**Kick-off: six-axis collaborative arm with 3D camera and vacuum gripper**

Our packing customers still move filled foil pouches and small cartons from chutes to a belt by hand. They want an arm that works beside people, finds each item with a 3D camera and lifts it by vacuum. We plan 3,000 a year, at a factory cost of €7,000 without the control box.

**Performance.** Payload is 5 kg, tooling included, and reach is 922 mm. The arm must hold that load at full reach without a time limit. It must also hold it with the tool level and the load's centre 100 mm ahead of the tool face. Joints turn at 180°/s, and each joint of the bare arm travels at least 280°. Repeatability is ±0.05 mm. The complete unit, with mounting plate and tooling, stays under 30 kg.

**Gripping.** Items are pouches of 150 g, 185 × 120 mm, and cartons up to 1 kg and 100 mm deep, also held from the side. The halls have no compressed air. An emergency stop must not drop the item.

**Surroundings.** The arm is IP54, in air up to 40 °C. Contact with people follows ISO/TS 15066. Joints hold without power, and a trapped person can be freed. A failed joint is exchanged on site with hand tools.

**What it meets**
- Control box: 48 V DC, 30 A at most.
- Tool face: ISO 9409-1-50-4-M6, with 24 V at 1.5 A beside it.
- Camera: 138 × 56 × 32 mm, two M4 threads 50 mm apart.
- Cell frame: twelve M8 threads at (±122, ±104), (±122, ±62) and (±52, ±116) mm, on a free area of 320 × 320 mm.
- Some customers bolt the arm straight to machine tables with four M8 threads and two 8 mm pins on a 132 mm circle.

---

### What the shoulder has to hold

At full reach the arm is stretched out level. The payload alone asks 5 × 9.81 × 0.922 = 45 N m of the shoulder. The arm's own weight adds about 81 to 86 N m by estimate, so mass far from the base costs more than the payload does.

At the wrist, a level tool with its load 100 mm ahead of the face asks 5 × 9.81 × 0.2 = 9.8 N m of J4. The wrist's own parts, about 3.5 kg within 100 mm of that axis, add at most 3.4 N m.

I set the links at 425 and 395 mm, with a wrist offset of 102 mm: 922 mm in all.

### Two joint sizes, three of each

One size throughout would be cheapest to tool. But a large joint link weighs about 3.1 kg more than a small one, and three of them at 0.82 m or beyond add 3 × 3.1 × 9.81 × 0.82 = 75 N m to J2. That fails. A third size for the elbow would save some mass, but needs its own casting die, gear, motor and board. The cost aim decides for two sizes: J1 to J3 at 118 mm diameter, J4 to J6 at 80 mm.

### Gear and motor

A planetary gear with 3 arcminutes of play would let the tool move 0.8 mm at full reach. Strain wave gears have practically no play, so I take size 25 and size 14, both 100 to 1. They allow 140 and 14 N m on average, and 204 and 36 N m at repeated peaks. The drives are limited to 150 and 28 N m.

At 180°/s the motor turns at 3,000 rpm. The large one gives 1.8 N m, or 1.8 × 100 × 0.7 = 126 N m at the joint. Its stack is 26 mm long on a 31.5 mm gap radius, so the shear is 1.8 / (2π × 0.0315² × 0.026) = 11 kPa. That is near what a shut joint can shed as heat, and needs a heat run. The small joints are rated by their gear, at 14 N m.

Spring-applied brakes of 2 and 0.4 N m hold 200 and 40 N m at the joints. Each joint reads both motor and output angle. The output ring's 19 bits are worth 0.011 mm at full reach.

### A stack round a cable tube

Output flange, crossed roller bearing, gear, motor, brake, encoders and board stand in a row round a hollow tube. One crossed roller bearing takes thrust and tilting in at most 15 mm of length.

The circular spline floats 0.1 mm a side and is centred by a gauge on the cable tube, so ordinary turned pieces need no pairing. An Oldham coupling takes up what the rotor then stands off centre. In the large joints the tube is waisted to a 0.8 mm wall, so its top follows the rotor without overloading its small bearing.

Gear cases, motor carriers and rear plates are turned from 6061, output flanges from 7075. Rotor shafts are hardened 42CrMo4 with ground seats. An aluminium bridge carries the large boards' heat into the motor's rear plate.

### Housings, tubes and elbow

Each housing size is needed 9,000 times a year. Milling a large one from solid starts with a block of about 118 × 124 × 138 mm, or 5.5 kg, most of which becomes chips. I choose A356 gravity die castings on sand cores. The cavity is wider than its mouths, so a steel core could not be drawn. Only seats, faces and holes are machined. The base and the elbow, which narrows from 118 to 80 mm, are cast too.

The links could be long castings, but aluminium tubes need no large dies. The upper one is 90 mm across with a 3.5 mm wall, bored to 3 mm at its ends. There even the 286 N m of a forced brake gives 286,000 / (π × 43.5² × 3) = 16 MPa. A pin hole triples that to 48 MPa, against 276 MPa at yield. Its ends are bonded and pinned onto turned flanges. The forearm tube is bonded to the elbow and screwed at the wrist end, so that it opens for service.

### Joining links from the inside

Screws in outside pockets would collect dirt and spoil the smooth skin. Instead, each output flange carries captive screws, and a long key reaches them past the motor once the cap is off. A pilot centres the next link and a dowel clocks it.

The worst torque comes when someone forces a closed brake: 200 / 0.7 = 286 N m. Twelve M4 at 5 kN give 12 × 5,000 × 0.12 × 0.0495 = 356 N m. In the wrist, eight M3 give 89 N m against 57.

### Wires that twist

Slip rings would allow endless turning, which nobody asked for. Loose, fine-stranded wires run through each tube and twist 175° each way at most. They are gripped at the cap's end and slide at the other. Keyed couplers at the seams let a joint come away whole.

J1 and J2 at peak torque and full speed take 2 × 150 × 3.14 / 0.7 / 48 = 28 A, so the controller must plan moves within 30 A. The signal lead also carries separate stop lines for gate drivers and brakes. Camera and gripper cables run outside in a slit conduit and are fed apart from the drives, so the vacuum outlasts a stop.

### Tool end and gripper

The tool flange encloses a small board with the 24 V supply, and carries a teach button and a light ring. A milled plate between flange and adapter carries the camera on a bent 4 mm bracket.

A pump in the control box would need some 3 m of 4 mm hose. At 10 l/min, emptying it costs about 0.2 s per pick. So the pump sits in the gripper, behind a single 50 mm bellows cup rated at 66 N. A 1 kg carton held from the side tips with 9.81 × 0.05 = 0.5 N m; the cup resists with about 66 × 0.025 = 1.65 N m.

The gripper's front and back are turned aluminium and its shell is blown ABS. Three cone-point screws draw it onto its coupling.

### Seals and covers

A PTFE lip and an acetal ring close each 1 mm seam. A foam gasket lies under each cap, squeezed from 1.5 to 1 mm. Caps are a moulded ABS ring with a polycarbonate lid. Rubber bands cover the screw heads at the upper arm's ends.

### Build and service

Each joint is built, wired, run in and calibrated on the bench. Then the plate and base are bolted down, J1 is pushed on, and upper arm, forearm, wrist and tool end follow. Notches at the seams mark the pose in which the angles are set. To exchange a joint, both its faces are freed: its own captive screws are undone under its cap, and on its branch those of the neighbouring joint or arm tube. Then the couplers are parted. At J6, tooling and tool flange come off first, to reach the tool board's plugs. A dead one may first have to be turned up to 15°, or 22.5° in the wrist, with the arm propped.

### Against the brief

- **5 kg held at full reach:** met with J2's brake. J2 needs an estimated 126 to 131 N m against 126 continuous, so its motor alone would miss this. The 150 N m peak covers short holds, and after 10 s at rest J2's drive closes its own brake: it holds 200 N m, and even a level tool asks only 86 + 50 = 136 N m. Each restart then waits for the brake.
- **Level tool, centre at 100 mm:** within J4's rating, at most 13.2 of 14 N m, but to be tested as a lasting load: the small motor's shear is then 13.2 / 70 / (2π × 0.0175² × 0.008) = 12 kPa. With the arm stretched out as well, the load's lever to J2 grows to 1.02 m. The 136 N m are over J2's continuous rating, so its brake takes the long holds there too. This gripper's cup ends 185 mm out, so it cannot use the whole 5 kg with the tool level.
- **Reach and speed:** reach is met, 922 mm. 180°/s is to be tested under load: it takes all of the 3,000 rpm that the large motors are wound for at 48 V, which leaves nothing for the drop in the leads. If it falls short, they need a faster winding.
- **Travel:** met on the bare arm; the least is 320°, at J3. Camera, conduit and cell reduce it.
- **Repeatability:** to be tested. The camera needs recalibrating whenever its bracket has been off.
- **Mass:** met, with arm, plate and tooling at 22 + 2.7 + 1.9 = 26.6 kg against 30 kg.
- **Pouches and cartons:** a 1 kg carton at rest is held by the sum above, and slips only if friction is under 9.81 / 66 = 0.15, where silicone on dry board has about 0.5; grip on foil, on leaky board and during moves is to be tested.
- **No compressed air:** met by the gripper's own pump.
- **Item held at a stop:** to be tested. The separate supply keeps the vacuum on, but the cup must also stand the jolt.
- **IP54:** to be tested on the arm. The gripper has open vents.
- **40 °C:** to be tested, with the motors and the tool board's converter first.
- **ISO/TS 15066:** missed at full speed, and to be tested below it. Contact is sensed from motor current. At full reach 180°/s is 2.9 m/s, and the 5 kg alone would hit a chest with 2.9 × √(25,000 × 4.4) = 960 N, against 280 N allowed. So a safety-rated limit must cap the arm's fastest point at 0.5 m/s wherever people can reach it. Half the arm's 22 kg and the 5 kg make 16 kg, which against a chest of 40 kg act as 16 × 40 / 56 = 11.4 kg, and 0.5 × √(25,000 × 11.4) = 267 N. For that, two controllers on each drive board must read one of the joint's two angles each, and a safety controller in the control box must compare them and open the stop lines above the cap. This isn't in the model yet: its boards have one controller, which reads both angles. At full reach the cap leaves 31°/s, which slows the picks. Clamping and pressure are to be tested. Heads and lower legs bear less than a chest, so each cell must keep them clear.
- **Holding without power:** met, 200 and 40 N m against the 136 and 13.2 N m above.
- **Freeing a person:** to be tested. A release key in the control box powers the drives before the brakes open. Forcing a brake by hand takes an estimated 620 to 830 N at the wrist in the pose drawn. One helper can't push that if a drive is dead, so the control box needs a release pack, which the model lacks so far: a 48 V battery with a hand button, hex keys for the caps and a cutter. Under the dead joint's cap the three motor leads are cut, since a shorted drive would drag on them, and the brake's plug is moved to the pack. One helper holds the arm, at full reach with 131 / 0.82 = 160 N at the wrist, while a second presses the button; letting go closes the brake. The time this takes and the gear's own drag are to be tested.
- **Joint exchange with hand tools:** met, with the turning noted above.
- **48 V, 30 A:** met only through the controller's planning.
- **Tool face, camera, frame and table patterns:** met; the plate is 280 mm square.
- **24 V at 1.5 A:** provided; its steady temperature is to be tested.
- **€7,000:** not costed; gears, motors, castings and assembly must be priced before release. Two joint sizes, cast housings and plain tubes serve it.

The wires' life in torsion also needs a test.

design.py (build123d, millimetres) builds the pieces and their assembly, and ends with product, the parts list, where each made piece names the folder of its shop programs. Its other words: bodies: what moves as one, the first standing still; joins: how the copies of a body hold; joints: a tree, each at 0 in the pose drawn; couples: gears, screws, belts and cables; cables: drawn only; order: each copy with the way it comes from, and how far; show: about six seconds of the product at work; stands: false if it is held, hung or bolted down; mounted: what a wall, door or bench holds; yearly: how many are made in a year; spec: the ratings, loads, sizes and flows of such a product; drives: what moves each axis; tools: tool points with their payload; unit: two parts of one bought reducer or screw. Part 1 of 4:

FILE: design.py
"""Six-axis collaborative arm, 5 kg and 922 mm, with a 3D camera and an electric vacuum gripper."""

import functools
import math
from collections import namedtuple
from types import SimpleNamespace

from build123d import *


# ---------------------------------------------------------------- axes
SHOULDER_HEIGHT, UPPER_ARM, FOREARM, WRIST_OFFSET, TOOL_OFFSET = 152, 425, 395, 102, 100
POSE = (-36, -74, 105, -206, -98, 0)  # the controller's angles, J1 to J6
LIMITS = ((-175, 175), (-265, 85), (-160, 160), (-265, 85), (-175, 175), (-175, 175))
MASTER_POSE = (-135, -90, 0, -180, -90, 90)  # where each link's notch meets the one under the housing's branch; in J3, the only one that it reaches
RATIO, SPEED, PAYLOAD = 100, 180, 5

# ---------------------------------------------------------------- fits and screws
LEAD = 0.5  # lead-in chamfer
EDGE_BREAK = 0.3  # on turned edges that a hand meets
PILOT_PLAY, COVER_PLAY = 0.02, 0.03  # a side, off the spigot; more where the bore has a thin wall
BOND = 0.03  # glue line in a turned seat
TUBE_BOND = 0.1  # glue line in a tube's bored seat
TUBE_PLAY = 0.005  # a side: the cable tube is ground to g6 for the ground bores of output bearing and flexspline
WAIST_WALL, GAUGE_LAND, TOP_LAND = 0.8, 4, 8  # a large joint's cable tube is waisted, so that its top follows the rotor with little load on the tube bearing
SPLINE_FLOAT = 0.1  # a side: a gauge on the cable tube centres the circular spline to 0.01 while its screws are tightened
CARRIER_PLAY, CARRIER_DOWEL_HOLE = 0.015, 3.3  # the motor is centred on the circular spline, and its dowel only clocks it
OLDHAM_FLOAT, OLDHAM_WALL, OLDHAM_RING, OLDHAM_DOG, OLDHAM_PLAY = 0.2, 1.5, (3, 3), (4, 1.5), 0.02  # the wave generator's coupling takes up the 0.1 by which the rotor may stand off centre
PRESS, PLATE_PRESS = 0.01, 0.02  # a side; the rear plate's turned spigot is r6 in H7, and its screws draw it home
DOWEL_PLAY, DOWEL_GRIP = 0.03, 0.02  # reamed over and under the pin
SEAM, GAP_RING, GAP_RING_PLAY = 1, 0.8, 0.3  # gap between two links, and the ring that fills it
CAST_STOCK, CAST_FILLET = 1.2, 2
MARK, MARK_LENGTH, HOUSING_MARKS, BASE_MARK, ELBOW_MARK, NECK_MARK = 1.5, 2.5, (0, 180), 135, 0, 90  # notches at the seams, by which the axes are set to MASTER_POSE
Thread = namedtuple("Thread", "pitch core clear head key sink sunk")
METRIC = {2: Thread(0.4, 1.6, 2.4, 3.8, 1.5, 4.4, 2.3), 2.5: Thread(0.45, 2.05, 2.9, 4.5, 2, 5, 2.8), 3: Thread(0.5, 2.5, 3.4, 5.5, 2.5, 6, 3.3), 4: Thread(0.7, 3.3, 4.5, 7, 3, 8, 4.4),
          5: Thread(0.8, 4.2, 5.5, 8.5, 4, 9.5, 5.4), 6: Thread(1, 5, 6.6, 10, 5, 11, 6.5), 8: Thread(1.25, 6.8, 9, 13, 6, 15, 8.6)}
BUTTON_HEADS = {2.5: (4.7, 1.4, 1.5), 3: (5.7, 1.65, 2), 4: (7.6, 2.2, 2.5)}
Ring = namedtuple("Ring", "m length count pcd start")  # a circle of screws or pins
Bearing = namedtuple("Bearing", "name bore outside width")
Plug = namedtuple("Plug", "poles pitch length height walls pins", defaults=(1.5, 0))  # on a board; pins: how far these stand behind its middle
Pads = namedtuple("Pads", "poles pitch hole lane")  # a row of plated holes that wires are soldered into
Coupler = namedtuple("Coupler", "name poles pitch amps length width height nose latch")  # a mated pair of crimp housings, wire to wire

# ---------------------------------------------------------------- joints: z runs from the output seam to the cap, x along the branch
WALL_WAY, BRAKE_WAY, BORE_WAY = 0, 146, 240  # where the leads reach the drive board
MOTOR_READER_WAY, OUTPUT_READER_WAY = 300, 60
NOTCH_DEPTH, LEAD_SLOT = 5, 7  # ways for the leads of motor and brake
SCREW_RETREAT, PILOT_WALL = 1, 2.5  # an undone flange screw draws back so far behind the face; inside its pilot the flange is hollow
RACE_SEAL, SEAM_LIP, SEAM_LIP_DRAWN, SEAM_GRIP = (3, 2.5), 0.4, 0.15, 0.15  # seat of the output bearing's seal; the seam seal's lip, its preload and its heel's stretch
CASE_DOWEL_OUT = 3  # two pins in the gear case clock it in the housing, and the motor on it
SHIM, WASHER_PLAY = 0.2, 0.1  # friction shim under the flexspline, and its and the washer's room round the cable tube
WAVES, WAVE_ROOM, WAVE_DRAWN = 4, 1, 1.3  # the wave washer holds the rotor forward against the wave generator's thrust
BEARING_WALL, ROTOR_LIP, BRAKE_RECESS_PLAY = 3, 2, 0.2  # a large joint's rotor reaches over its bearings' bosses, and its brake is sunk into the rear plate
BRAKE_COIL, BRAKE_DISC, BRAKE_COVER, BRAKE_HEIGHT = 6.5, 8, 9.5, 11  # heights above the brake's pad
BRAKE_HUB, BRAKE_TEETH, BRAKE_ROOT, BRAKE_TIP, BRAKE_PLAY = (7, 11.4), 12, 1.5, 2.7, 0.04  # the toothed hub's ends, and its radii beyond the shaft's
HUB_FOOT, HUB_SCREW_Z, SHAFT_END, HUB_LIP, HUB_DISC, HUB_FLOOR = 11.5, 13.3, 14.5, 15.1, 17.5, 19.2  # the same
STEADY_FOOT, NUT_FOOT, NUT_FLANGE, MAGNET_FOOT, MAGNET_TOP = 15.4, 19.4, 19.7, 20.5, 22  # the same
HUB_WALL, HUB_SCREW, NUT_PITCH, NUT_SLOT = 4, Ring(2, 4, 2, 0, 0), 0.5, (2, 1)
BOARD = 1.6
READER = (3.6, 7, 1.5)
BRAKE_PLUG, LEAD_PLUG = Plug(2, 2, 6, 5), Plug(4, 2, 6, 5)
PIN_HOLES = {3.5: 1.9, 2.5: 1.1, 2: 0.9, 1.25: 0.6}  # by the socket's pitch
PLUG_GAP, PLUG_MOUTH, WIRE_GAP = 0.5, 1.6, 0.2  # between two plugs, from a plug's top to its wires, between two wires
BUSH_LIP, BUSH_RIM, BUSH_LENGTH, BUSH_GRIP, BUSH_SLIT = 1, 1.5, 8, 0.1, 0.2  # a split bush grips the wires at the cap's end of the tube; at the other they slide in an open one
POWER, BUS = Coupler("Power", 2, 8, 30, 42, 16, 8.5, 8, 0), Coupler("Bus", 6, 3, 10, 25, 10, 8.5, 6, 2.5)  # sizes of Powerpole 30 and of Micro-Fit+ 2 x 3
WRIST_PADS = Pads(2, 2.5, 1.2, -11)  # the fused outlet of a large board, which feeds the wrist in J3
HOLDER, HOLDER_FLOOR, HOLDER_WALL, HOLDER_BARB, HOLDER_AT, PEG, PIP = 8, 1.2, 1, 0.8, 5, (3, 4.2), (2.4, 1)  # a push-in clip holds each coupler beside its middle
SEAM_WAY, TAIL_Z = BORE_WAY - 180, -8  # the wires leave the output flange so that they lie untwisted at mid-range; the neighbour's tail is coiled before it
BRIDGE_WAY, BRIDGE_LENGTH, BRIDGE_R, BRIDGE_HEAD = 90, 21, (27, 34.4, 49), 7  # the heat bridge under a large joint's transistors
BRIDGE_SCREW, BRIDGE_SCREW_R, BRIDGE_SEAT, PAD, PAD_GAP = Ring(3, 20, 2, 12, 90), 45, 15, 1.5, 1.2
RING_EDGE, RING_HEIGHT, CAP_SCREW_SEAT = 2, 4.5, 1.7
LID, LID_SEAT, LID_LEDGE, LID_PLAY, GASKET, GASKET_SEAT, GASKET_LAP = 2.5, 2.5, 2.5, 0.15, 1.5, 1, 2
WIRE_POST, WIRE_PLATE, WIRE_PLATE_R, WIRE_PLATE_ARM = 6, 1.5, 30, 8
WIRE_DISH, WIRE_DISH_R = 2, 11  # the grommet is sunk, so that the wires have room to bend under the lid


def joint_size(**given):
    """The stack of one size of joint, worked out from its parts."""
    s = SimpleNamespace(**given)
    s.flange_r = s.skirt_r - 0.2
    s.race_z = s.flange + 1
    s.web_z = s.race_z + s.race_width
    s.case_z = s.web_z + s.web
    s.gear_top = s.web_z + s.cup_height
    s.spline_z = s.gear_top - s.spline_width
    s.carrier_z = s.spline_z + s.spline_seat
    s.seal_z = s.gear_top + 1
    s.front_z = s.seal_z + s.seal.width + 0.5
    s.floor_z = s.front_z + s.bearing.width
    s.drum_z = s.floor_z + 2
    s.rotor_z = s.drum_z - s.overhang
    s.stack_z = s.rotor_z + 1
    s.rotor_top = s.rotor_z + s.rotor
    s.drum_top = s.rotor_top - s.overhang
    s.rear_z = s.drum_top + 1
    s.wave_z = s.rear_z + s.bearing.width
    s.bearing_boss_r = s.bearing.outside / 2 + BEARING_WALL
    s.roof_z = s.rotor_top + 1
    s.motor_top = max(s.plate_top, s.deck_z)
    s.carrier_top = s.deck_z - 7
    s.coil_r = (s.gap_r + 1.3, s.stator_r - s.stator_rim)
    s.trough_r = (s.coil_r[0] - 1.5, s.coil_r[1] + 1)
    head = METRIC[s.spline.m].head
    s.head_trough_r = ((s.spline.pcd - head) / 2 - 0.85, (s.spline.pcd + head) / 2 + 0.15)
    s.head_trough_top = s.gear_top + s.spline.m + 0.6
    s.coil_z = (s.stack_z - s.coil, s.stack_z + s.stack + s.coil)
    s.tube_r = s.boss_bore_r - TUBE_PLAY
    s.pad_r = s.r - (s.cap.pcd - METRIC[s.cap.m].clear) / 2 + 0.6
    s.board_z = s.deck_z + s.post_height
    s.board_top = s.board_z + BOARD
    s.wire_r = s.case_r - NOTCH_DEPTH / 2
    s.plug_r = s.wire_r - s.bend - 0.5
    s.groove_z = s.flange / 2 + 0.8
    s.flutes = s.link._replace(pcd=2 * s.case_r)
    s.head_room_z = SCREW_RETREAT + s.link.length + s.link.m
    s.lane = s.wire + WIRE_GAP
    s.plate = Ring(3, 12, 2, s.tie.pcd, 33)
    s.case_dowel = Ring(3, 8, 1, s.tie.pcd, s.case_dowel_way)
    s.link_seat = s.flange - METRIC[s.link.m].sunk
    s.race_seat = s.race_z + METRIC[s.race.m].sunk
    s.hub_seat = s.web_z - METRIC[s.hub.m].sunk
    s.cup_seat = s.web_z + s.boss + s.washer
    s.link_depth = thread_depth(s.link, s.link_seat)
    s.race_depth = thread_depth(s.race, s.case_z - s.race_seat)
    s.spline_depth = thread_depth(s.spline, s.spline_width)
    s.tie_depth = thread_depth(s.tie, s.deck_z - s.carrier_z)
    s.plate_depth = thread_depth(s.plate, s.deck_z - s.carrier_top)
    s.cap_depth = thread_depth(s.cap, CAP_SCREW_SEAT)
    s.cup_depth = thread_depth(s.cup, s.boss + s.washer)
    s.branch_face = Location(Plane((s.branch, 0, s.out), x_dir=(0, 0, 1), z_dir=(1, 0, 0)))
    return s


def thread_depth(ring, grip):
    """The tap goes two pitches past the screw's tip."""
    return round(ring.length - grip + 2 * METRIC[ring.m].pitch, 1)


LARGE = joint_size(
    name="Large", rated=126, peak=150,
    r=59, out=74, rim=138, branch=65, branch_mark=0, lid_r=48, cap=Ring(3, 8, 4, 111, 45),
    wall=4.5, mouth_r=51.5, rim_depth=11, collar=13, skirt_r=56.2, web=6, web_r=39,  # housing
    flange=8, pilot_r=42, pilot=3, groove_r=54.5, groove=2.8, key_bore=4.5, link=Ring(4, 12, 12, 99, 15), dowel=Ring(4, 10, 1, 99, 180),  # output flange
    race_r=50, race_width=15, roller_r=35, roller=4, recess_r=20, recess=3, race=Ring(4, 25, 12, 89, 0), hub=Ring(5, 18, 12, 52, 2.5),  # crossed roller bearing
    pitch_d=63.5, spline_r=42.5, spline_width=10, cup_height=32, boss_r=20, boss_bore_r=10, boss=5, spline=Ring(4, 16, 16, 75, 0), cup=Ring(5, 16, 8, 30, 0),  # gear, size 25
    washer=2, case_r=51, case_bore_r=33.3, spline_seat=6, plate_top=102, deck_z=104, tie=Ring(4, 60, 4, 94, 53), case_dowel_way=188,  # gear case and motor carrier
    stator_r=42.5, stack=26, coil=5.5, gap_r=31.5, stator_rim=2.2, rotor=28, rotor_bore_r=25.5, overhang=3.5,  # motor 85 x 26
    bearing=Bearing("6805", 25, 37, 7), steady=Bearing("6703", 17, 23, 4), seal=Bearing("G", 25, 32, 4), wave=Bearing("wave", 31, 36.6, 0.5),
    end_r=12, flats=22.8, shaft_bore_r=10.25, tube_bore_r=7.5,  # rotor shaft and cable tube
    brake_r=34, disc_r=26, brake=Ring(3, 16, 3, 58, 30), outer_track=(19, 24), inner_track=(10, 15),  # brake and encoders
    post=Ring(3, 5, 3, 93, 66), post_height=22, board_r=50.5, board_bore_r=8, motor_way=124, motor_plug=Plug(3, 3.5, 20, 5.2, pins=8.5), phase=2,  # drive board, with a plug of size MR30
    tail_r=38, pads=(Pads(2, 5, 2.3, -2.5), Pads(4, 2, 0.9, 7)), wire=2.6, bend=8, loop_r=37.5, couplers={POWER: 22.5, BUS: -18.5})  # harness
SMALL = joint_size(
    name="Small", rated=14, peak=28,
    r=40, out=55, rim=104, branch=WRIST_OFFSET - 55, branch_mark=270, lid_r=32.5, cap=Ring(2.5, 6, 4, 74, 45),
    wall=3.5, mouth_r=33.7, rim_depth=9, collar=11, skirt_r=37.7, web=4, web_r=26,  # housing
    flange=6, pilot_r=26.5, pilot=2.5, groove_r=36.2, groove=2.2, key_bore=3.5, link=Ring(3, 8, 8, 64, 22.5), dowel=Ring(3, 8, 1, 60, 180),  # output flange
    race_r=35, race_width=11, roller_r=23, roller=2.5, recess_r=12.5, recess=2, race=Ring(3, 18, 8, 60, 0), hub=Ring(3, 14, 12, 32, 25),  # crossed roller bearing
    pitch_d=35.6, spline_r=25, spline_width=6, cup_height=24.5, boss_r=11.5, boss_bore_r=5.5, boss=2.5, spline=Ring(3, 12, 8, 44, 22.5), cup=Ring(3, 10, 6, 17, 0),  # gear, size 14
    washer=1, case_r=33.2, case_bore_r=18.9, spline_seat=3, plate_top=74, deck_z=73, tie=Ring(3, 40, 4, 60, 45), case_dowel_way=190,  # gear case and motor carrier
    stator_r=25, stack=8, coil=4, gap_r=17.5, stator_rim=1.6, rotor=12, rotor_bore_r=13, overhang=0,  # motor 50 x 8
    bearing=Bearing("6803", 17, 26, 5), steady=Bearing("6700", 10, 15, 4), seal=Bearing("G", 17, 23, 3), wave=Bearing("wave", 21.4, 25.6, 0.3),
    end_r=8, flats=14.6, shaft_bore_r=6, tube_bore_r=4,  # rotor shaft and cable tube
    brake_r=23, disc_r=16, brake=Ring(2.5, 16, 3, 40, 30), outer_track=(12, 16), inner_track=(8, 10.4),  # brake and encoders
    post=Ring(3, 6, 3, 56, 60), post_height=25, board_r=33, board_bore_r=5, motor_way=120, motor_plug=Plug(3, 2, 6, 5), phase=1.2,  # drive board
    tail_r=26, pads=(Pads(2, 2.5, 1.2, -1.25), Pads(4, 1.25, 0.6, 4)), wire=1.6, bend=5, loop_r=22, couplers={BUS: 13.5})  # harness
SIZES = (LARGE, LARGE, LARGE, SMALL, SMALL, SMALL)
BRIDGE_HEIGHT = LARGE.post_height - PAD_GAP

# ---------------------------------------------------------------- base and arms
PLATE, PLATE_SIDE, PLATE_CORNER, PLATE_HOLES = 12, 280, 4, ((122, 104), (122, 62), (52, 116))
PLATE_CHAMFER = 0.5
FRAME_BOLT = Ring(8, 20, 4 * len(PLATE_HOLES), 0, 0)  # into the cell's frame
FRAME_TOP = FRAME_BOLT.length - PLATE
BASE_R, BASE_FOOT, BASE_CONE, BASE_DRAFT = 74.5, 16, 67, 0.3
BASE_HEIGHT = SHOULDER_HEIGHT - LARGE.out
BASE_HOLLOW_R, BASE_TURN = (55.5, 53), -90  # J1's output flange is turned so far on the base
BASE_BOLT, BASE_SEAT, RECESS_R, RECESS_ANGLE = Ring(8, 30, 4, 132, 45), 18.5, 6.7, 52
BASE_DOWEL = Ring(8, 16, 2, 132, 90)
BASE_SLOT, BASE_DOWEL_DEPTH = 10, BASE_DOWEL.length / 2 + 1.5  # one dowel locates the base in a reamed hole; the other clocks it in a radial slot
INLET_X, INLET_Z, INLET_FACE, INLET_THREAD = 63, 34, 32, (25, 1.5)
ELBOW_LENGTH, ELBOW_FULLNESS = 74, 0.11
ELBOW_WALL, ELBOW_THROAT_R, ELBOW_LAND = 4, 32.5, 6
UPPER_R, FORE_R = 45, 40
TUBE_STOCK, TUBE_WALL = 3.5, 3  # the wall as drawn, and at the bored seats
SPIGOT, ARM_FLANGE, ARM_FLANGE_R, ARM_BORE_R = 26, 6, 55.5, 38
ARM_SCREW = LARGE.link._replace(length=14)
ARM_HOLDER_Z, ARM_HOLDER_WAYS = 20, {POWER: 180, BUS: 300}  # the couplers in the ends of the upper arm
PLUG_LENGTH, PLUG_FLOOR, PLUG_BORE_R, PLUG_ROOM_R, PLUG_SCREW = 25, 3, 22, 27.5, SMALL.link._replace(length=30)
FORE_HOLDER_WAY = 180  # and that in the forearm's end
WRIST_SCREW, WRIST_SCREW_WAYS, WRIST_SCREW_Z, WRIST_SCREW_SUNK = Ring(4, 10, 6, 0, 0), (-45, 0, 45), (8, 19), 0.3  # they hold the wrist in the forearm, from its underside
COUNTERSINK = 9.2  # for ISO 10642 M4
PIN, PIN_LENGTH, PIN_AT = 3, 6, 12  # cross pins of the bonded tubes
BAND_STEP, BAND_HEIGHT, BAND_LIP = 11, 25, 2
BAND_GRIP = 0.98  # the rubber is moulded under size
ARM_SPAN = UPPER_ARM - 2 * LARGE.branch
UPPER_LENGTH = ARM_SPAN - 2 * ARM_FLANGE
FORE_LENGTH = FOREARM - SMALL.branch - ELBOW_LENGTH
CONDUIT, CONDUIT_BORE, CAMERA_CABLE, GRIPPER_CABLE = 15.8, 12, 6.5, 4.5  # slit corrugated conduit, nominal size 12, which cable ties hold shut
TIE_STRAP, TIE_HEAD, TIE_R = (2.5, 1), (3.6, 5, 4.7), CONDUIT / 2 - 0.4  # drawn tight between two corrugations
TIE_STATIONS = (((-58, -400, 386), (-4, -9, 0)), ((-73, -470, 377), (-1, -9, -1)), ((12, -569, 412), (9, -2, 3)))  # place above the cell's frame, and heading
UPPER_CLIPS, FORE_CLIPS, CLIP_HEIGHT, CLIP_FLOOR, CLIP_SCREW = (60, 215), (196,), 12, 2, Ring(3, 5, 1, 0, 0)

# ---------------------------------------------------------------- tool end: z runs back from J6's seam
FACE_Z = SMALL.out - TOOL_OFFSET
NECK, LIGHT_RING, LIGHT_WALL = 10, 8, 2
LIGHT_BED, NECK_DOWEL, NECK_DOWEL_OUT = 0.15, Ring(3, 12, 1, 68, 59), 4  # clear silicone beds the light ring and seals the windows; the pin clocks the flange
NECK_FLOOR, NECK_SPIGOT, NECK_ROOM_R, NECK_BORE_R, TOOL_ROOM_R, TOOL_FLOOR = 9.5, 2.5, 27.5, 8, 30, 34
WINDOW, WINDOW_WAYS = 10, range(0, 360, 45)  # a red, a green and a blue lamp stand behind each
ISO_PILOT_R, ISO_PILOT, ISO_RECESS_R, ISO_RECESS = 31.5, 6, 15.75, 6.5  # ISO 9409-1-50-4-M6
ISO_SCREW, ISO_DOWEL, ISO_DOWEL_IN = Ring(6, 20, 4, 50, 45), Ring(6, 14, 1, 50, 90), 5  # ISO 9409-1-50-4-M6
TOOL_SCREW = Ring(3, 30, 8, 70, 22.5)
NECK_TURN = 22.5  # J6's flange screws lie between those of the tool flange
TOOL_POST, SHORT_POST, TOOL_BOARD_R, TOOL_BOARD_BORE_R = Ring(3, 6, 3, 38, 60), 6, 29, 4.5
PORT_Z, PORT_X, PORT_FACE, PORT_THREAD, SOCKET_WAY, BUTTON_WAY = -28, 38.5, 14, (10, 0.75), 0, 270
IO_PLUG = Plug(8, 1.25, 5, 4)
TOOL_BUS_R, TOOL_BUS_WAY, TOOL_POWER_PLUG, TOOL_SIGNAL_PLUG = 19, 120, Plug(2, 2.5, 4, 8.5, 2.5), Plug(4, 1.25, 4, 6, 2)  # sizes of JST EH and of PicoBlade
TOOL_PLUGS = {"socket": (IO_PLUG, 11, SOCKET_WAY), "button": (BRAKE_PLUG, 12, BUTTON_WAY)}

# ---------------------------------------------------------------- tooling: z runs forward from the tool face, y toward the camera
YOKE_R, YOKE_TOP, YOKE_HALF = 44, 52, 5
BRACKET, BRACKET_BEND, BRACKET_TOP, BRACKET_FOOT, BRACKET_HALF, BRACKET_SPAN = 4, 4, 90, 28, 7, (26, 58)
BRACKET_SCREW, BRACKET_SCREW_Y = Ring(5, 12, 4, 0, 0), (35, 46)
CAMERA, CAMERA_Z, CAMERA_CORNER, CAMERA_BEZEL, CAMERA_COVER = (138, 56, 32), 28, 5, 3, (134, 46, 2)
CAMERA_WINDOWS, CAMERA_DIVIDER, CAMERA_EMITTERS = ((-9, 72), (47, 32)), -5, ((-22, 110), (-22, 124))
CAMERA_PORTS, CAMERA_LAMP, CAMERA_BLIND = ((125, 47), (106, 49)), (109, 37), (102, 37)
CAMERA_SCREW, CAMERA_SCREW_X = Ring(4, 10, 2, 0, 0), 25
ADAPTER_R, ADAPTER_TOP, GLAND_Z = 40, 21, 14
ADAPTER_ROOM_R, ADAPTER_FLOOR, GLAND_X, GLAND_FACE, GLAND_DEPTH = 27.5, 11, 39, 12, 8
COUPLING_R, COUPLING_TOP = 42.5, 30
COUPLING_SCREW, COUPLING_DOWEL, NOSE_R, NOSE, COUPLING_BORE_R = Ring(4, 12, 3, 70, 90), Ring(4, 10, 1, 72, 30), 30, 9, 25.5
VEE_R, VEE_FLOOR, SET_TIP_R, SET_TIP = 28, 1.5, 28.3, 1  # the set screws' cones bear on the front flank of a vee, and draw the gripper home
GRIPPER_R, SHELL_Z, SET_SCREW, SET_SCREW_Z = 43, 38, Ring(4, 14, 3, 0, 0), 34
BACK_ROOF, BACK_TOP, BACK_SOCKET_R, BACK_SOCKET_WAY = COUPLING_TOP + NOSE + 0.5, 45, 18.5, 90
SOCKET_HOLE, SOCKET_PANEL, SOCKET_NUT_ROOM, ANGLE_WAY = 10.2, 2, 18, 240  # the seat of its socket, and the way that the angled plug points
SHELL_ROWS = ((SHELL_Z, 43, 43, 2), (55, 44, 45, 2.4), (72, 45, 48, 3.3), (89, 45, 49, 4), (106, 45, 49, 4), (123, 45, 48, 3.2), (140, 44, 44, 2))  # z, half width, top, fullness
SHELL_WALL, SHELL_SEAT, SHELL_PLAY, SHELL_END_PLAY, SHELL_SCREW_Z, VENTS, VENT = 2.5, 1.8, 0.2, 0.3, 42, (70, 76, 82, 88), (24, 2.5)
DISPLAY, DISPLAY_Z, DISPLAY_CORNER, DISPLAY_PLAY = (46, 12, 6), 100, 1.5, 0.15
FRONT_Z, FRONT_R = SHELL_ROWS[-1][:2]
FRONT_TOP, FRONT_SCREW = 150, Ring(4, 25, 3, 71, 60)
FRONT_FOOT, MANIFOLD_R, MANIFOLD_Z, CHAMBER_Z, CUP_SEAT, CUP_RECESS_R = 135, 20, 116, 122, 142, 15
CUP_THREAD, CUP_CORE, CUP_TAIL = (13.16, 1.337), 11.8, 9.5  # G1/4
SIDE_PORT_Z, SIDE_PORT_X, SIDE_PORT_FACE, SIDE_PORT_DEPTH, SENSOR_WAY, VALVE_WAY, FILTER_Z, CHAMBER_R = 125, 19, 13, 7, 120, 240, 128, 4.5
GRIPPER_POST, GRIPPER_BOARD_R, GRIPPER_BOARD_BORE_R = Ring(3, 6, 3, 29, 60), 30, 6
GRIPPER_PLUGS = {"supply": (LEAD_PLUG, 24, 90), "sensor": (LEAD_PLUG, 24, SENSOR_WAY + 15), "display": (LEAD_PLUG, 24, 30),
                 "valve": (BRAKE_PLUG, 24, VALVE_WAY - 15), "pump": (BRAKE_PLUG, 24, 270)}
PUMP, PUMP_Y, PUMP_FOOT, PUMP_SCREW = (30, 54, 47), -2, 3, Ring(3, 8, 2, 40, 0)
CUP_R, CUP_HEIGHT, CUP_NECK, CUP_WALL, CUP_POST_R, CUP_FOLD_R, CUP_HEX, CUP_HEX_HEIGHT = 25, 37, 8, 2.8, 5.5, 23, 17, 6
BAG_CORNERS = ((-87, -70), (91, -78), (119, 45), (-66, 50))
BAG_ROWS = ((0, 21), (3, 12), (7, 9), (12, 13), (16, 26), (18, 44))  # height above the cup, distance from the edge

# ---------------------------------------------------------------- the gripper's socket and angled plug, M8 to IEC 61076-2-104
M8_SOCKET_SPOTS = [(1.237, 1.237), (-1.237, 1.237), (-1.237, -1.237), (1.237, -1.237)]  # contacts' places, x and y
M8_SOCKET_PIND = 1  # pin diameter of the plug
M8_SOCKET_KEYS = [90]  # keyways round the insert, only indicated
M8_SOCKET_RIBS = []  # ribs round the insert in place of keyways (B), only indicated
M8_SOCKET_KEYW = 0.9  # width of keyway or rib, only indicated
M8_SOCKET_MATE = 8  # inner thread, which takes the screw of a cable plug with pins, pitch 1 mm
M8_SOCKET_CORE = 5.4  # insert diameter
M8_SOCKET_DEEP = 7  # depth of the room for the plug
M8_SOCKET_THREAD = 10  # thread in the panel
M8_SOCKET_FACE = 3  # front end above the seat
M8_SOCKET_TAIL = 12  # housing behind the seat
M8_SOCKET_CUP = 3  # length of the solder ends
M8_SOCKET_L = 18  # length overall
M8_SOCKET_FLANGE = 13  # flange diameter
M8_SOCKET_FZ = 0  # where the flange begins
M8_SOCKET_FT = 3  # flange thickness
M8_SOCKET_NUT = 12  # nut across flats
M8_SOCKET_NZ = -4.5  # where the nut begins
M8_SOCKET_NUTT = 2.5  # nut thickness
M8_PLUG_SPOTS = [(1.237, 1.237), (-1.237, 1.237), (-1.237, -1.237), (1.237, -1.237)]  # pins' places, x and y
M8_PLUG_PIND = 1  # pin diameter
M8_PLUG_THREAD = 8  # ring's outside thread, pitch 1 mm; a plug with pins screws into its socket
M8_PLUG_REACH = 6.5  # thread length
M8_PLUG_RINGD = 10  # grip diameter of the ring
M8_PLUG_RINGL = 11  # ring length
M8_PLUG_CUPD = 6.5  # diameter of the cup round the pins
M8_PLUG_CORE = 5.6  # bore of the cup
M8_PLUG_BODY = 12.5  # body diameter
M8_PLUG_TURN = 19  # from the front end to the bend
M8_PLUG_ANGLE = 90  # bend
M8_PLUG_ARM = 24  # from the bend to the cable's end
M8_PLUG_CABLE = 5  # thickest cable

# ---------------------------------------------------------------- frames: each joint's housing, and its output on the neighbouring link
FLIP = Rot(180, 0, 0)
BASE_AT = Pos(0, 0, FRAME_TOP + PLATE) * Rot(0, 0, 90 - POSE[0])
PLATE_AT = BASE_AT * Pos(0, 0, -PLATE) * Rot(0, 0, BASE_BOLT.start)
H1 = Pos(0, 0, FRAME_TOP + PLATE + BASE_HEIGHT)
BASE_TOP = Pos(0, 0, BASE_HEIGHT) * Rot(0, 0, BASE_TURN)
O1 = BASE_AT * BASE_TOP
O2 = H1 * LARGE.branch_face
H2 = O2 * Rot(0, 0, POSE[1] + 90)
H3 = H2 * Pos(UPPER_ARM, 0, 0) * Rot(0, 0, 180)
O3 = H2 * Pos(UPPER_ARM, 0, 0) * Rot(0, 0, POSE[2])
H4 = O3 * Pos(FOREARM, 0, SMALL.out - LARGE.branch) * Rot(0, 180, 0)
O4 = H4 * Rot(0, 0, -POSE[3] - 90)
H5 = O4 * SMALL.branch_face.inverse()
O5 = H5 * Rot(0, 0, -POSE[4])
H6 = O5 * SMALL.branch_face.inverse()
NECK_AT = H6 * Rot(0, 0, -POSE[5])
O6 = NECK_AT * Rot(0, 0, NECK_TURN)
HOUSINGS, OUTPUTS = (H1, H2, H3, H4, H5, H6), (O1, O2, O3, O4, O5, O6)
TOOL = NECK_AT * Location(Plane((0, 0, FACE_Z), x_dir=(0, -1, 0), z_dir=(0, 0, -1)))
ARM_ENDS = (H2 * LARGE.branch_face, H3 * LARGE.branch_face)
UPPER_AT = ARM_ENDS[0] * Pos(0, 0, ARM_FLANGE)
ELBOW_END = Location(Plane((ELBOW_LENGTH, 0, -LARGE.branch), x_dir=(0, 1, 0), z_dir=(1, 0, 0)))
FORE_AT = O3 * ELBOW_END
PLUG_AT = H4 * SMALL.branch_face
TOOL_BUS_AT = NECK_AT * Rot(0, 0, TOOL_BUS_WAY)
TOOL_BOARD_AT = NECK_AT * Pos(0, 0, -NECK_FLOOR - SHORT_POST) * FLIP
GRIPPER_BOARD_AT = TOOL * Pos(0, 0, MANIFOLD_Z - SHORT_POST) * FLIP
UP, DOWN = (Align.CENTER, Align.CENTER, Align.MIN), (Align.CENTER, Align.CENTER, Align.MAX)


# ================================================================ features
def polar(radius, angle):
    return radius * math.cos(math.radians(angle)), radius * math.sin(math.radians(angle))


def angles(ring):
    return [ring.start + k * 360 / ring.count for k in range(ring.count)]


def spots(ring, z, under=False):
    """The places of a circle of screws on a face, with z pointing out of the work."""
    return [Pos(*polar(ring.pcd / 2, a), z) * Rot(180 * under, 0, 0) for a in angles(ring)]


def radial(radius, angle, z):
    """A place on the side of a round piece, with z pointing outward."""
    return Rot(0, 0, angle) * Pos(radius, 0, z) * Rot(0, 90, 0)


def broken(profile):
    """The corners of a profile; a third number is the chamfer there."""
    corners = []
    for before, (r, z, *size), after in zip([profile[-1], *profile], profile, [*profile[1:], profile[0]]):
        if not size:
            corners.append((r, z))
            continue
        for other in (before, after):
            share = size[0] / math.dist((r, z), other[:2])
            corners.append((r + (other[0] - r) * share, z + (other[1] - z) * share))
    return corners


def half_section(profile):
    with BuildSketch(Plane.XZ) as sketch:
        with BuildLine():
            Polyline(*broken(profile), close=True)
        make_face()
    return sketch.sketch


def closed_curve(points):
    return Wire([Edge.make_spline(points, periodic=True, parameters=list(range(len(points) + 1)))])


def sleeve(inner, outer, low, high, edge=0):
    return [(r, z, edge) if edge and r else (r, z) for r, z in ((inner, low), (outer, low), (outer, high), (inner, high))]


def drilled(places, d, depth):
    with Locations(*places):
        Cylinder(d / 2, depth, align=DOWN, mode=Mode.SUBTRACT)


def spot_faced(places, d, height):
    with Locations(*places):
        Cylinder(d / 2, height, align=UP, mode=Mode.SUBTRACT)


def tapped(places, m, depth):
    """Blind threads, drilled two pitches deeper."""
    drilled(places, m, depth)
    drilled(places, METRIC[m].core, depth + 2 * METRIC[m].pitch)


def countersunk(places, d):
    with Locations(*[place * Pos(0, 0, 1) for place in places]):
        Cone(1, d / 2 + 1, d / 2, align=DOWN, mode=Mode.SUBTRACT)


def edge_slot(way, inner, outer, width, z):
    """The sketch of a slot from the rim inward; inner is the middle of its round end."""
    with BuildSketch(Plane.XY.offset(z)) as sketch:
        with Locations(Rot(0, 0, way) * Pos(outer, 0)):
            SlotCenterToCenter(2 * (outer - inner), width)
    return sketch.sketch


def key_slots(s, width, z):
    """The sketch of a slot from the rim to each flange screw."""
    slots = [edge_slot(way, s.link.pcd / 2, s.r, width, 0) for way in angles(s.link)]
    with BuildSketch(Plane.XY.offset(z)) as sketch:
        add(slots)
    return sketch.sketch


def on_flange(s, coupler):
    """The place of a coupler's holder in an output flange; x points to the socket's wires."""
    return Rot(0, 0, SEAM_WAY) * Pos(HOLDER_AT, s.couplers[coupler]) * FLIP


def in_bore(radius, way, coupler):
    """The same in the end of an arm, where the holder stands on its two edges."""
    return radial(math.sqrt(radius**2 - (coupler.width / 2 + HOLDER_WALL) ** 2), way, ARM_HOLDER_Z) * Rot(0, 180, 0)


def marks(s, at, *ways):
    return [at * Pos(*polar(s.r + 0.1 * MARK, way)) for way in ways]


def link_face(s, at, mark):
    """Pilot bore, threads and dowel hole for an output flange or an arm flange, and the zero mark."""
    drilled(marks(s, at, mark), MARK, MARK_LENGTH)
    pilot = [(0, 0), (s.pilot_r + LEAD, 0), (s.pilot_r, -LEAD), (s.pilot_r, -s.pilot - 1), (0, -s.pilot - 1)]
    revolve(at * half_section(pilot), at.z_axis, mode=Mode.SUBTRACT)
    tapped([at * p for p in spots(s.link, 0)], s.link.m, s.link_depth)
    drilled([at * p for p in spots(s.dowel, 0)], s.dowel.m - DOWEL_GRIP, s.dowel.length / 2 + 1.5)


def make_ring(inner, outer, low, high, edge=0):
    with BuildPart() as ring:
        revolve(half_section(sleeve(inner, outer, low, high, edge)), Axis.Z)
    return ring.part


# ================================================================ castings
BLEND_POINTS, BLEND_ROWS, BLEND_SPREAD, BLEND_PULL = 48, 7, 0.16, 0.35


def branch_body(s):
    """The branch, which flows out of the barrel: tight in the crotches, wide on the shoulders."""
    rows = [[] for _ in range(BLEND_ROWS)]
    for k in range(BLEND_POINTS):
        across, along = polar(1, 90 + k * 360 / BLEND_POINTS)
        waist = s.r - 0.8
        crease = Vector(math.sqrt(s.r**2 - (waist * across) ** 2), waist * across, waist * along)
        width = s.branch - s.r - 1 + BLEND_SPREAD * s.r * (2 * across * along) ** 2 + 2 * across**2
        foot = crease + Vector(-waist * across**2 / crease.X, across, along).normalized() * width
        sunk = (s.r - 0.25) / math.hypot(foot.X, foot.Y)
        foot, lip = Vector(foot.X * sunk, foot.Y * sunk, foot.Z), Vector(s.branch, s.r * across, s.r * along)
        near = crease + (foot - crease) * BLEND_PULL
        far = crease + (lip - crease).normalized() * width * BLEND_PULL + (lip - crease) * 0.1
        for i, row in enumerate(rows):
            t = i / (BLEND_ROWS - 1)
            row.append(foot * (1 - t) ** 3 + near * 3 * t * (1 - t) ** 2 + far * 3 * t * t * (1 - t) + lip * t**3)
    rows.insert(0, [Vector(-5, 0.8 * p.Y, 0.8 * p.Z) for p in rows[-1]])
    root, *wires = [closed_curve([p + (0, 0, s.out) for p in row]) for row in rows]
    return Solid(Shell([*Shell.make_loft(wires).faces(), *Shell.make_loft([root, wires[0]], True).faces(), Face(root), Face(wires[-1])]))


def housing_skin(s, stock=0):
    branch = branch_body(s)
    with BuildPart() as skin:
        with BuildSketch(Plane.XY.rotated((0, 0, 180)).offset(SEAM - stock)):
            Circle(s.r)
        extrude(amount=s.rim - SEAM + 2 * stock)
        add(branch)
    return skin.part


def housing_room(s):
    """What the sand core forms between web, rim and branch collar"""
    low, high = s.case_z + CAST_STOCK, s.rim - s.rim_depth
    with BuildPart() as room:
        Cylinder(s.r - s.wall, s.rim, rotation=(0, 0, 180), align=UP)
        with Locations(s.branch_face):
            Cylinder(s.r - s.wall - 1, s.branch, align=DOWN)
        with Locations((s.branch - s.collar, 0, low)):
            Box(3 * s.r, 3 * s.r, high - low, align=(Align.MAX, Align.CENTER, Align.MIN), mode=Mode.INTERSECT)
        fillet(room.faces().filter_by(GeomType.PLANE).edges(), CAST_FILLET)
        with Locations(s.branch_face):
            Cylinder(s.pilot_r - CAST_STOCK, s.collar + 1, align=DOWN)
    return room.part


def housing_bores(s):
    """Skirt, bearing seat, web, gear case seat and mouth"""
    return [(0, SEAM), (s.skirt_r + LEAD, SEAM), (s.skirt_r, SEAM + LEAD), (s.skirt_r, s.race_z), (s.race_r, s.race_z, LEAD), (s.race_r, s.web_z),
            (s.web_r, s.web_z), (s.web_r, s.case_z), (s.mouth_r, s.case_z), (s.mouth_r, s.rim), (0, s.rim)]


def make_housing(s):
    skin, room = housing_skin(s), housing_room(s)
    with BuildPart() as housing:
        add(skin)
        add(room, mode=Mode.SUBTRACT)
        revolve(half_section(housing_bores(s)), Axis.Z, mode=Mode.SUBTRACT)
        drilled(spots(s.race, s.case_z), METRIC[s.race.m].clear, s.web)
        drilled(spots(s.case_dowel, s.case_z), s.case_dowel.m + DOWEL_PLAY, s.web)
        drilled(spots(s.link, s.race_z, True), s.key_bore, s.case_z + CAST_STOCK - s.race_z)
        if s is LARGE:  # the heads of the undone flange screws reach past the bearing's seat
            drilled(spots(s.link, s.race_z, True), METRIC[s.link.m].sink, s.head_room_z - s.race_z)
        tapped(spots(s.cap, s.rim), s.cap.m, s.cap_depth)
        drilled(marks(s, Pos(0, 0, SEAM) * FLIP, *HOUSING_MARKS), MARK, MARK_LENGTH)
        link_face(s, s.branch_face, s.branch_mark)
    return housing.part


def base_body(stock=0):
    throat, roof = LARGE.pilot_r - CAST_STOCK, BASE_HEIGHT - LARGE.collar
    with BuildPart() as body:
        with BuildSketch(Plane.XZ) as section:
            Polygon((BASE_HOLLOW_R[0], -stock), (BASE_R, -stock), (BASE_R - 0.5, BASE_FOOT), (LARGE.r + BASE_DRAFT, BASE_CONE), (LARGE.r, BASE_HEIGHT + stock),
                    (throat - 0.6, BASE_HEIGHT + stock), (throat, roof), (BASE_HOLLOW_R[1], roof), align=None)
            fillet(section.vertices().filter_by(lambda v: abs(v.Y - roof) < 0.01), 3)
            fillet(section.vertices().filter_by(lambda v: abs(v.Y - BASE_FOOT) < 0.01), 20)
        revolve(axis=Axis.Z)
    return body.part


def recess_tip():
    return BASE_BOLT.pcd / 2 - RECESS_R / math.sin(math.radians(RECESS_ANGLE)) + 0.1


def make_base():
    body = base_body()
    with BuildPart() as base:
        add(body)
        with BuildSketch(Plane.XY.offset(BASE_SEAT), mode=Mode.PRIVATE) as recess:  # a vee with a round root, for the bolt's head
            tip, (x, y) = recess_tip(), polar(35, RECESS_ANGLE)
            Polygon((tip, 0), (tip + x, -y), (tip + x, y), align=None)
            fillet(recess.vertices().sort_by(Axis.X)[0], RECESS_R)
        for angle in angles(BASE_BOLT):
            extrude(Rot(0, 0, angle) * recess.sketch, BASE_HEIGHT, mode=Mode.SUBTRACT)
        drilled(spots(BASE_BOLT, BASE_SEAT), METRIC[BASE_BOLT.m].clear, BASE_SEAT)
        hole, slot = spots(BASE_DOWEL, 0, True)
        drilled([hole], BASE_DOWEL.m + DOWEL_PLAY, BASE_DOWEL_DEPTH)
        with BuildSketch():
            with Locations(slot.position):
                SlotOverall(BASE_SLOT, BASE_DOWEL.m + DOWEL_PLAY, rotation=BASE_DOWEL.start)
        extrude(amount=BASE_DOWEL_DEPTH, mode=Mode.SUBTRACT)
        spot_faced([radial(INLET_X, 0, INLET_Z)], INLET_FACE, 15)
        drilled([radial(INLET_X, 0, INLET_Z)], INLET_THREAD[0], 15)
        link_face(LARGE, BASE_TOP, BASE_MARK - BASE_TURN)
    return base.part


def elbow_body(wall=0):
    """A reducing bend: circles fanned between a tight inner and a full outer curve."""
    sections = []
    for step in range(9):
        cos, sin = polar(1, step * 90 / 8)
        full = 1 + ELBOW_FULLNESS * (2 * sin * cos) ** 2
        inner = Vector(ELBOW_LENGTH - (ELBOW_LENGTH - LARGE.r) * cos, 0, -(LARGE.branch - FORE_R) * sin)
        outer = Vector(ELBOW_LENGTH - (ELBOW_LENGTH + LARGE.r) * cos * full, 0, -(LARGE.branch + FORE_R) * sin * full)
        middle, radius = (inner + outer) / 2, (outer - inner).length / 2 - wall
        way, side = (outer - inner).normalized() * radius, Vector(0, radius, 0)
        sections.append(closed_curve([middle - way * u + side * v for u, v in (polar(1, a) for a in range(0, 360, 10))]))
    return Solid.make_loft(sections)


def elbow_room(prints=0):
    """What the sand core forms"""
    bend = elbow_body(ELBOW_WALL)
    with BuildPart() as room:
        add(bend)
        with Locations((ELBOW_LENGTH - ELBOW_LAND, 0, -LARGE.collar)):
            Box(200, 200, 200, align=(Align.MAX, Align.CENTER, Align.MAX), mode=Mode.INTERSECT)
        fillet(room.faces().filter_by(GeomType.PLANE).edges(), CAST_FILLET)
        with Locations((0, 0, prints)):
            Cylinder(LARGE.pilot_r - CAST_STOCK, LARGE.collar + 1 + prints, align=DOWN)
        with Locations(ELBOW_END * Pos(0, 0, SPIGOT + prints)):
            Cylinder(ELBOW_THROAT_R, SPIGOT + ELBOW_LAND + 1 + prints, align=DOWN)
    return room.part


def make_elbow():
    bend, room, spigot_r = elbow_body(), elbow_room(), FORE_R - TUBE_WALL - TUBE_BOND
    with BuildPart() as elbow:
        add(bend)
        revolve(ELBOW_END * half_section([(0, 0), (spigot_r, 0), (spigot_r, SPIGOT, LEAD), (0, SPIGOT)]), ELBOW_END.z_axis)
        add(room, mode=Mode.SUBTRACT)
        drilled([ELBOW_END * radial(FORE_R, 0, PIN_AT)], PIN, 10)
        link_face(LARGE, Pos(), ELBOW_MARK)
    return elbow.part


# ================================================================ plate and arms
def plate_holes():
    return [(i * x, j * y) for x, y in PLATE_HOLES for i in (-1, 1) for j in (-1, 1)]


PLATE_BOLT, PLATE_DOWEL = BASE_BOLT._replace(start=0), BASE_DOWEL._replace(start=BASE_DOWEL.start - BASE_BOLT.start)


def make_mounting_plate():
    with BuildPart() as plate:
        with BuildSketch():
            RectangleRounded(PLATE_SIDE, PLATE_SIDE, PLATE_CORNER)
        extrude(amount=PLATE)
        chamfer(plate.faces().filter_by(Axis.Z).edges(), PLATE_CHAMFER)
        drilled([(x, y, PLATE) for x, y in plate_holes()], METRIC[8].clear, PLATE)
        drilled(spots(PLATE_BOLT, PLATE), PLATE_BOLT.m, PLATE)
        drilled(spots(PLATE_DOWEL, PLATE), PLATE_DOWEL.m - DOWEL_GRIP, PLATE)
    return plate.part

def tube_profile(radius, length):
    seat, bore, depth = radius - TUBE_WALL, radius - TUBE_STOCK, SPIGOT + 1
    return [(seat, 0, LEAD), (radius, 0, 0.3), (radius, length, 0.3), (seat, length, LEAD), (seat, length - depth), (bore, length - depth - 1), (bore, depth + 1), (seat, depth)]


UPPER_PINS, FORE_PINS = (PIN_AT, UPPER_LENGTH - PIN_AT), (PIN_AT,)
WRIST_SPOTS = [radial(FORE_R, 270 + way, z) for way in WRIST_SCREW_WAYS for z in WRIST_SCREW_Z]
FORE_SPOTS = [radial(FORE_R, way, FORE_LENGTH - z) for way in WRIST_SCREW_WAYS for z in WRIST_SCREW_Z]
FORE_SINK = COUNTERSINK + 0.4


def make_arm_tube(radius, length, clips, pins, sunk=()):
    with BuildPart() as tube:
        revolve(half_section(tube_profile(radius, length)), Axis.Z)
        drilled([radial(radius, 0, z) for z in pins], PIN - DOWEL_GRIP, 2 * TUBE_WALL)
        drilled([radial(radius, 0, z) for z in clips], CLIP_SCREW.m, 2 * TUBE_WALL)
        if sunk:
            drilled(sunk, METRIC[WRIST_SCREW.m].clear, 2 * TUBE_WALL)
            countersunk(sunk, FORE_SINK)
    return tube.part


def arm_flange_profile():
    pilot, spigot, top = LARGE.pilot_r - PILOT_PLAY, UPPER_R - TUBE_WALL - TUBE_BOND, ARM_FLANGE + SPIGOT
    return [(ARM_BORE_R, -LARGE.pilot, LEAD), (pilot, -LARGE.pilot, LEAD), (pilot, 0), (ARM_FLANGE_R, 0), (ARM_FLANGE_R, ARM_FLANGE, 1),
            (spigot, ARM_FLANGE), (spigot, top, 1), (ARM_BORE_R, top, LEAD)]


def make_arm_flange():
    with BuildPart() as flange:
        revolve(half_section(arm_flange_profile()), Axis.Z)
        drilled(spots(ARM_SCREW, ARM_FLANGE), METRIC[ARM_SCREW.m].clear, ARM_FLANGE)
        drilled(spots(LARGE.dowel, ARM_FLANGE), LARGE.dowel.m + DOWEL_PLAY, ARM_FLANGE)
        drilled([radial(UPPER_R, 0, ARM_FLANGE + PIN_AT)], PIN, 10)
        drilled([radial(UPPER_R, way, ARM_HOLDER_Z) for way in ARM_HOLDER_WAYS.values()], PEG[0], 10)
    return flange.part


def forearm_end_profile():
    pilot, spigot = SMALL.pilot_r - PILOT_PLAY, FORE_R - TUBE_WALL - COVER_PLAY
    return [(PLUG_BORE_R, -SMALL.pilot, LEAD), (pilot, -SMALL.pilot, LEAD), (pilot, 0), (spigot, 0), (spigot, PLUG_LENGTH, LEAD), (PLUG_ROOM_R, PLUG_LENGTH, LEAD),
            (PLUG_ROOM_R, PLUG_FLOOR), (PLUG_BORE_R, PLUG_FLOOR, LEAD)]


def make_forearm_end():
    with BuildPart() as plug:
        revolve(half_section(forearm_end_profile()), Axis.Z)
        drilled(spots(PLUG_SCREW, PLUG_LENGTH), METRIC[PLUG_SCREW.m].clear, PLUG_LENGTH)
        drilled(spots(SMALL.dowel, 0, True), SMALL.dowel.m + DOWEL_PLAY, SMALL.dowel.length / 2 + 1.5)
        drilled(WRIST_SPOTS, WRIST_SCREW.m, FORE_R - PLUG_BORE_R)
        drilled([radial(FORE_R, FORE_HOLDER_WAY, ARM_HOLDER_Z)], PEG[0], FORE_R - PLUG_BORE_R)
    return plug.part


def arm_band_profile():
    skirt, lip = BAND_GRIP * ARM_FLANGE_R, BAND_GRIP * UPPER_R
    return [(skirt, 0, LEAD), (LARGE.r, 0), (LARGE.r - 0.3, BAND_STEP), (UPPER_R + BAND_LIP, BAND_HEIGHT), (lip, BAND_HEIGHT), (lip, BAND_HEIGHT - BAND_LIP), (skirt - 0.2, BAND_STEP)]


def make_arm_band():
    with BuildPart() as band:
        revolve(half_section(arm_band_profile()), Axis.Z)
    return band.part


# ================================================================ made pieces of a joint
def output_flange_profile(s):
    bore, pilot, hub, land = s.steady.bore / 2 + BOND, s.pilot_r - PILOT_PLAY, s.recess_r - PILOT_PLAY, s.roller_r - 2
    hollow = s.pilot_r - PILOT_WALL
    return [(bore, 0, 0.3), (hollow, 0), (hollow, -s.pilot, LEAD), (pilot, -s.pilot, LEAD), (pilot, 0), (s.flange_r, 0), (s.flange_r, s.flange, LEAD), (land, s.flange), (land, s.race_z),
            (hub, s.race_z), (hub, s.race_z + s.recess - 0.3, LEAD), (bore, s.race_z + s.recess - 0.3)]


def make_output_flange(s):
    """Its screws are captive between it and the output bearing, and a dowel in a reamed hole locks it both ways.
    Twelve M4 at 4 N m give 5 kN each and 356 N m of friction at a coefficient of 0.12; eight M3 at 1.6 N m give 2.9 kN each and 89 N m."""
    with BuildPart() as flange:
        revolve(half_section(output_flange_profile(s)), Axis.Z)
        revolve(half_section(sleeve(s.groove_r, s.r, s.groove_z - s.groove / 2, s.groove_z + s.groove / 2)), Axis.Z, mode=Mode.SUBTRACT)
        drilled(spots(s.link, s.flange), METRIC[s.link.m].clear, s.flange)
        drilled(spots(s.link, s.flange), METRIC[s.link.m].sink, METRIC[s.link.m].sunk)
        drilled(spots(s.dowel, s.flange), s.dowel.m + DOWEL_PLAY, s.flange)
        drilled(spots(s.hub, s.race_z), s.hub.m, s.race_z)  # the hub screws, M5 at 9 N m or M3 at 1.6 N m, straddle the clips' pegs
        drilled([on_flange(s, coupler) for coupler in s.couplers], PEG[0], PEG[1] + 0.8)
    return flange.part


def cable_tube_profile(s):
    """Its ground outside centres the flexspline on the output bearing; the encoder nut screws onto its top."""
    seat, low, high = s.steady.bore / 2, s.race_z + s.recess - 0.3, s.plate_top + STEADY_FOOT
    return [(s.tube_bore_r, 0, 0.3), (seat, 0, 0.3), (seat, low), (s.tube_r, low), (s.tube_r, high, (s.boss_bore_r - seat) / 2), (seat, high),
            (seat, s.plate_top + MAGNET_TOP, 0.3), (s.tube_bore_r, s.plate_top + MAGNET_TOP, 0.3)]


def tube_waists(s):
    """The lands between and above them guide the spline's gauge, and hold the grease back in the rotor shaft's bore."""
    floor = s.tube_bore_r + WAIST_WALL
    ramp = s.tube_r - floor
    spans = ((s.cup_seat - s.washer / 2, s.gear_top - GAUGE_LAND), (s.gear_top, s.plate_top + STEADY_FOOT - TOP_LAND)) if s is LARGE else ()
    return [[(s.tube_r, high), (floor, high - ramp), (floor, low + ramp), (s.tube_r, low)] for low, high in spans]


def make_cable_tube(s):
    with BuildPart() as tube:
        revolve(half_section(cable_tube_profile(s)), Axis.Z)
        for waist in tube_waists(s):
            revolve(half_section(waist), Axis.Z, mode=Mode.SUBTRACT)
    return tube.part


def gear_case_profile(s):
    spigot, seat = s.web_r - PILOT_PLAY, s.spline_r + SPLINE_FLOAT
    return [(s.case_bore_r, s.web_z + 1, LEAD), (spigot, s.web_z + 1, LEAD), (spigot, s.case_z), (s.case_r, s.case_z, LEAD), (s.case_r, s.carrier_z, LEAD),
            (seat, s.carrier_z, LEAD), (seat, s.spline_z), (s.case_bore_r, s.spline_z, 0.3)]


def key_flutes(s):
    """A long key passes along these from the cap's end to every flange screw."""
    drilled(spots(s.flutes, s.motor_top), METRIC[s.link.m].sink, s.motor_top - s.case_z)


def case_dowel_depth(s):
    return s.case_dowel.length - CASE_DOWEL_OUT + 1.5


def make_gear_case(s):
    with BuildPart() as case:
        revolve(half_section(gear_case_profile(s)), Axis.Z)
        tapped(spots(s.race, s.case_z, True), s.race.m, s.race_depth)
        tapped(spots(s.spline, s.spline_z), s.spline.m, s.spline_depth)
        tapped(spots(s.tie, s.carrier_z), s.tie.m, s.tie_depth)
        drilled([*spots(s.case_dowel, s.case_z, True), *spots(s.case_dowel, s.carrier_z)], s.case_dowel.m - DOWEL_GRIP, case_dowel_depth(s))
        if s is SMALL:  # here the tie screws stand over race screws, and their holes run through
            drilled(spots(s.tie, s.carrier_z), METRIC[s.tie.m].core, s.carrier_z - s.case_z)
        key_flutes(s)
    return case.part


def make_cup_washer(s, thickness):
    """The washer on the flexspline's boss, and the friction shim under it."""
    with BuildPart() as washer:
        with BuildSketch():
            Circle(s.boss_r)
            Circle(s.boss_bore_r + WASHER_PLAY, mode=Mode.SUBTRACT)
        extrude(amount=thickness)
        drilled(spots(s.cup, thickness), METRIC[s.cup.m].clear, thickness)
    return washer.part


def motor_carrier_profile(s):
    spline, stator, race, seal = s.spline_r + CARRIER_PLAY, s.stator_r + BOND, s.bearing.outside / 2, s.seal.outside / 2
    floor = [(race, s.stack_z, LEAD)] if s is LARGE else [(s.trough_r[1], s.stack_z), (s.trough_r[1], s.floor_z), (race, s.floor_z, LEAD)]
    return [(seal, s.seal_z, LEAD), (spline, s.seal_z), (spline, s.carrier_z, LEAD), (s.case_r, s.carrier_z, LEAD), (s.case_r, s.carrier_top, LEAD),
            (s.stator_r + 1, s.carrier_top, 0.3), (s.stator_r + 1, s.carrier_top - 2.5), (stator, s.carrier_top - 2.5, 0.3), (stator, s.stack_z),
            *floor, (race, s.front_z), (seal, s.front_z)]


def make_motor_carrier(s):
    with BuildPart() as carrier:
        revolve(half_section(motor_carrier_profile(s)), Axis.Z)
        if s is LARGE:
            revolve(half_section(sleeve(s.bearing_boss_r, s.trough_r[1], s.coil_z[0] - 1, s.stack_z)), Axis.Z, mode=Mode.SUBTRACT)  # for rotor and end windings
            spot_faced(spots(s.spline, s.seal_z), METRIC[s.spline.m].sink, s.head_trough_top - s.seal_z)  # for the spline's screws; the ribs between them carry the floor
        else:
            revolve(half_section(sleeve(*s.trough_r, s.coil_z[0] - 1, s.floor_z)), Axis.Z, mode=Mode.SUBTRACT)  # for the end windings
            revolve(half_section(sleeve(*s.head_trough_r, s.seal_z, s.head_trough_top)), Axis.Z, mode=Mode.SUBTRACT)  # for the spline's screws
        drilled(spots(s.tie, s.carrier_top), METRIC[s.tie.m].clear, s.carrier_top - s.carrier_z)
        tapped(spots(s.plate, s.carrier_top), s.plate.m, s.plate_depth)
        drilled(spots(s.case_dowel, s.carrier_z, True), CARRIER_DOWEL_HOLE, CASE_DOWEL_OUT + 1.5)
        key_flutes(s)
    return carrier.part


def rear_plate_profile(s):
    race, spigot, seat = s.bearing.outside / 2, s.stator_r + 1 + PLATE_PRESS, s.wave_z + WAVE_ROOM
    if s is LARGE:
        middle, brake_seat = s.bearing_boss_r, [(s.brake_r + BRAKE_RECESS_PLAY, s.deck_z, LEAD), (s.brake_r + BRAKE_RECESS_PLAY, s.plate_top)]
    else:
        middle, brake_seat = sum(s.trough_r) / 2, [(s.brake_r + 1, s.deck_z), (s.brake_r + 1, s.plate_top, 0.3)]
    return [(race, s.rear_z, LEAD), (middle, s.rear_z), (middle, s.carrier_top - 2), (spigot, s.carrier_top - 2, LEAD), (spigot, s.carrier_top),
            (s.case_r, s.carrier_top), (s.case_r, s.deck_z, 0.3), *brake_seat, (s.wave.bore / 2, s.plate_top), (s.wave.bore / 2, seat), (race, seat)]


def lead_slot_r(s):
    """The middle of the round end of the motor leads' slot."""
    return s.coil_r[1] + 0.5


def bridge_spots(z):
    return [Pos(BRIDGE_SCREW_R, 0) * spot for spot in spots(BRIDGE_SCREW, z)]


BRIDGE_AT = Rot(0, 0, BRIDGE_WAY) * Pos(0, 0, LARGE.deck_z)


def make_rear_plate(s):
    with BuildPart() as plate:
        revolve(half_section(rear_plate_profile(s)), Axis.Z)
        revolve(half_section(sleeve(*s.trough_r, s.stack_z, s.coil_z[1] + 1)), Axis.Z, mode=Mode.SUBTRACT)  # for the end windings
        drilled(spots(s.tie, s.motor_top), METRIC[s.tie.m].clear, 10)
        drilled(spots(s.plate, s.motor_top), METRIC[s.plate.m].clear, 10)
        drilled(spots(s.post, s.motor_top), s.post.m, 10)
        drilled(spots(s.brake, s.plate_top), s.brake.m, 12)
        if s is LARGE:
            revolve(half_section(sleeve(s.bearing_boss_r, s.coil_r[0], s.rear_z, s.roof_z)), Axis.Z, mode=Mode.SUBTRACT)  # for the rotor
            drilled([BRIDGE_AT * spot for spot in bridge_spots(0)], BRIDGE_SCREW.m, 10)
        key_flutes(s)
        extrude(edge_slot(s.motor_way, lead_slot_r(s), s.case_r, LEAD_SLOT, s.motor_top), -12, mode=Mode.SUBTRACT)
    return plate.part


def bridge_section():
    """Its foot stands beside the brake, and its head reaches over it."""
    head, foot, back = BRIDGE_R
    return [(foot, 0), (back, 0), (back, BRIDGE_HEIGHT), (head, BRIDGE_HEIGHT), (head, BRIDGE_HEIGHT - BRIDGE_HEAD), (foot, BRIDGE_HEIGHT - BRIDGE_HEAD)]
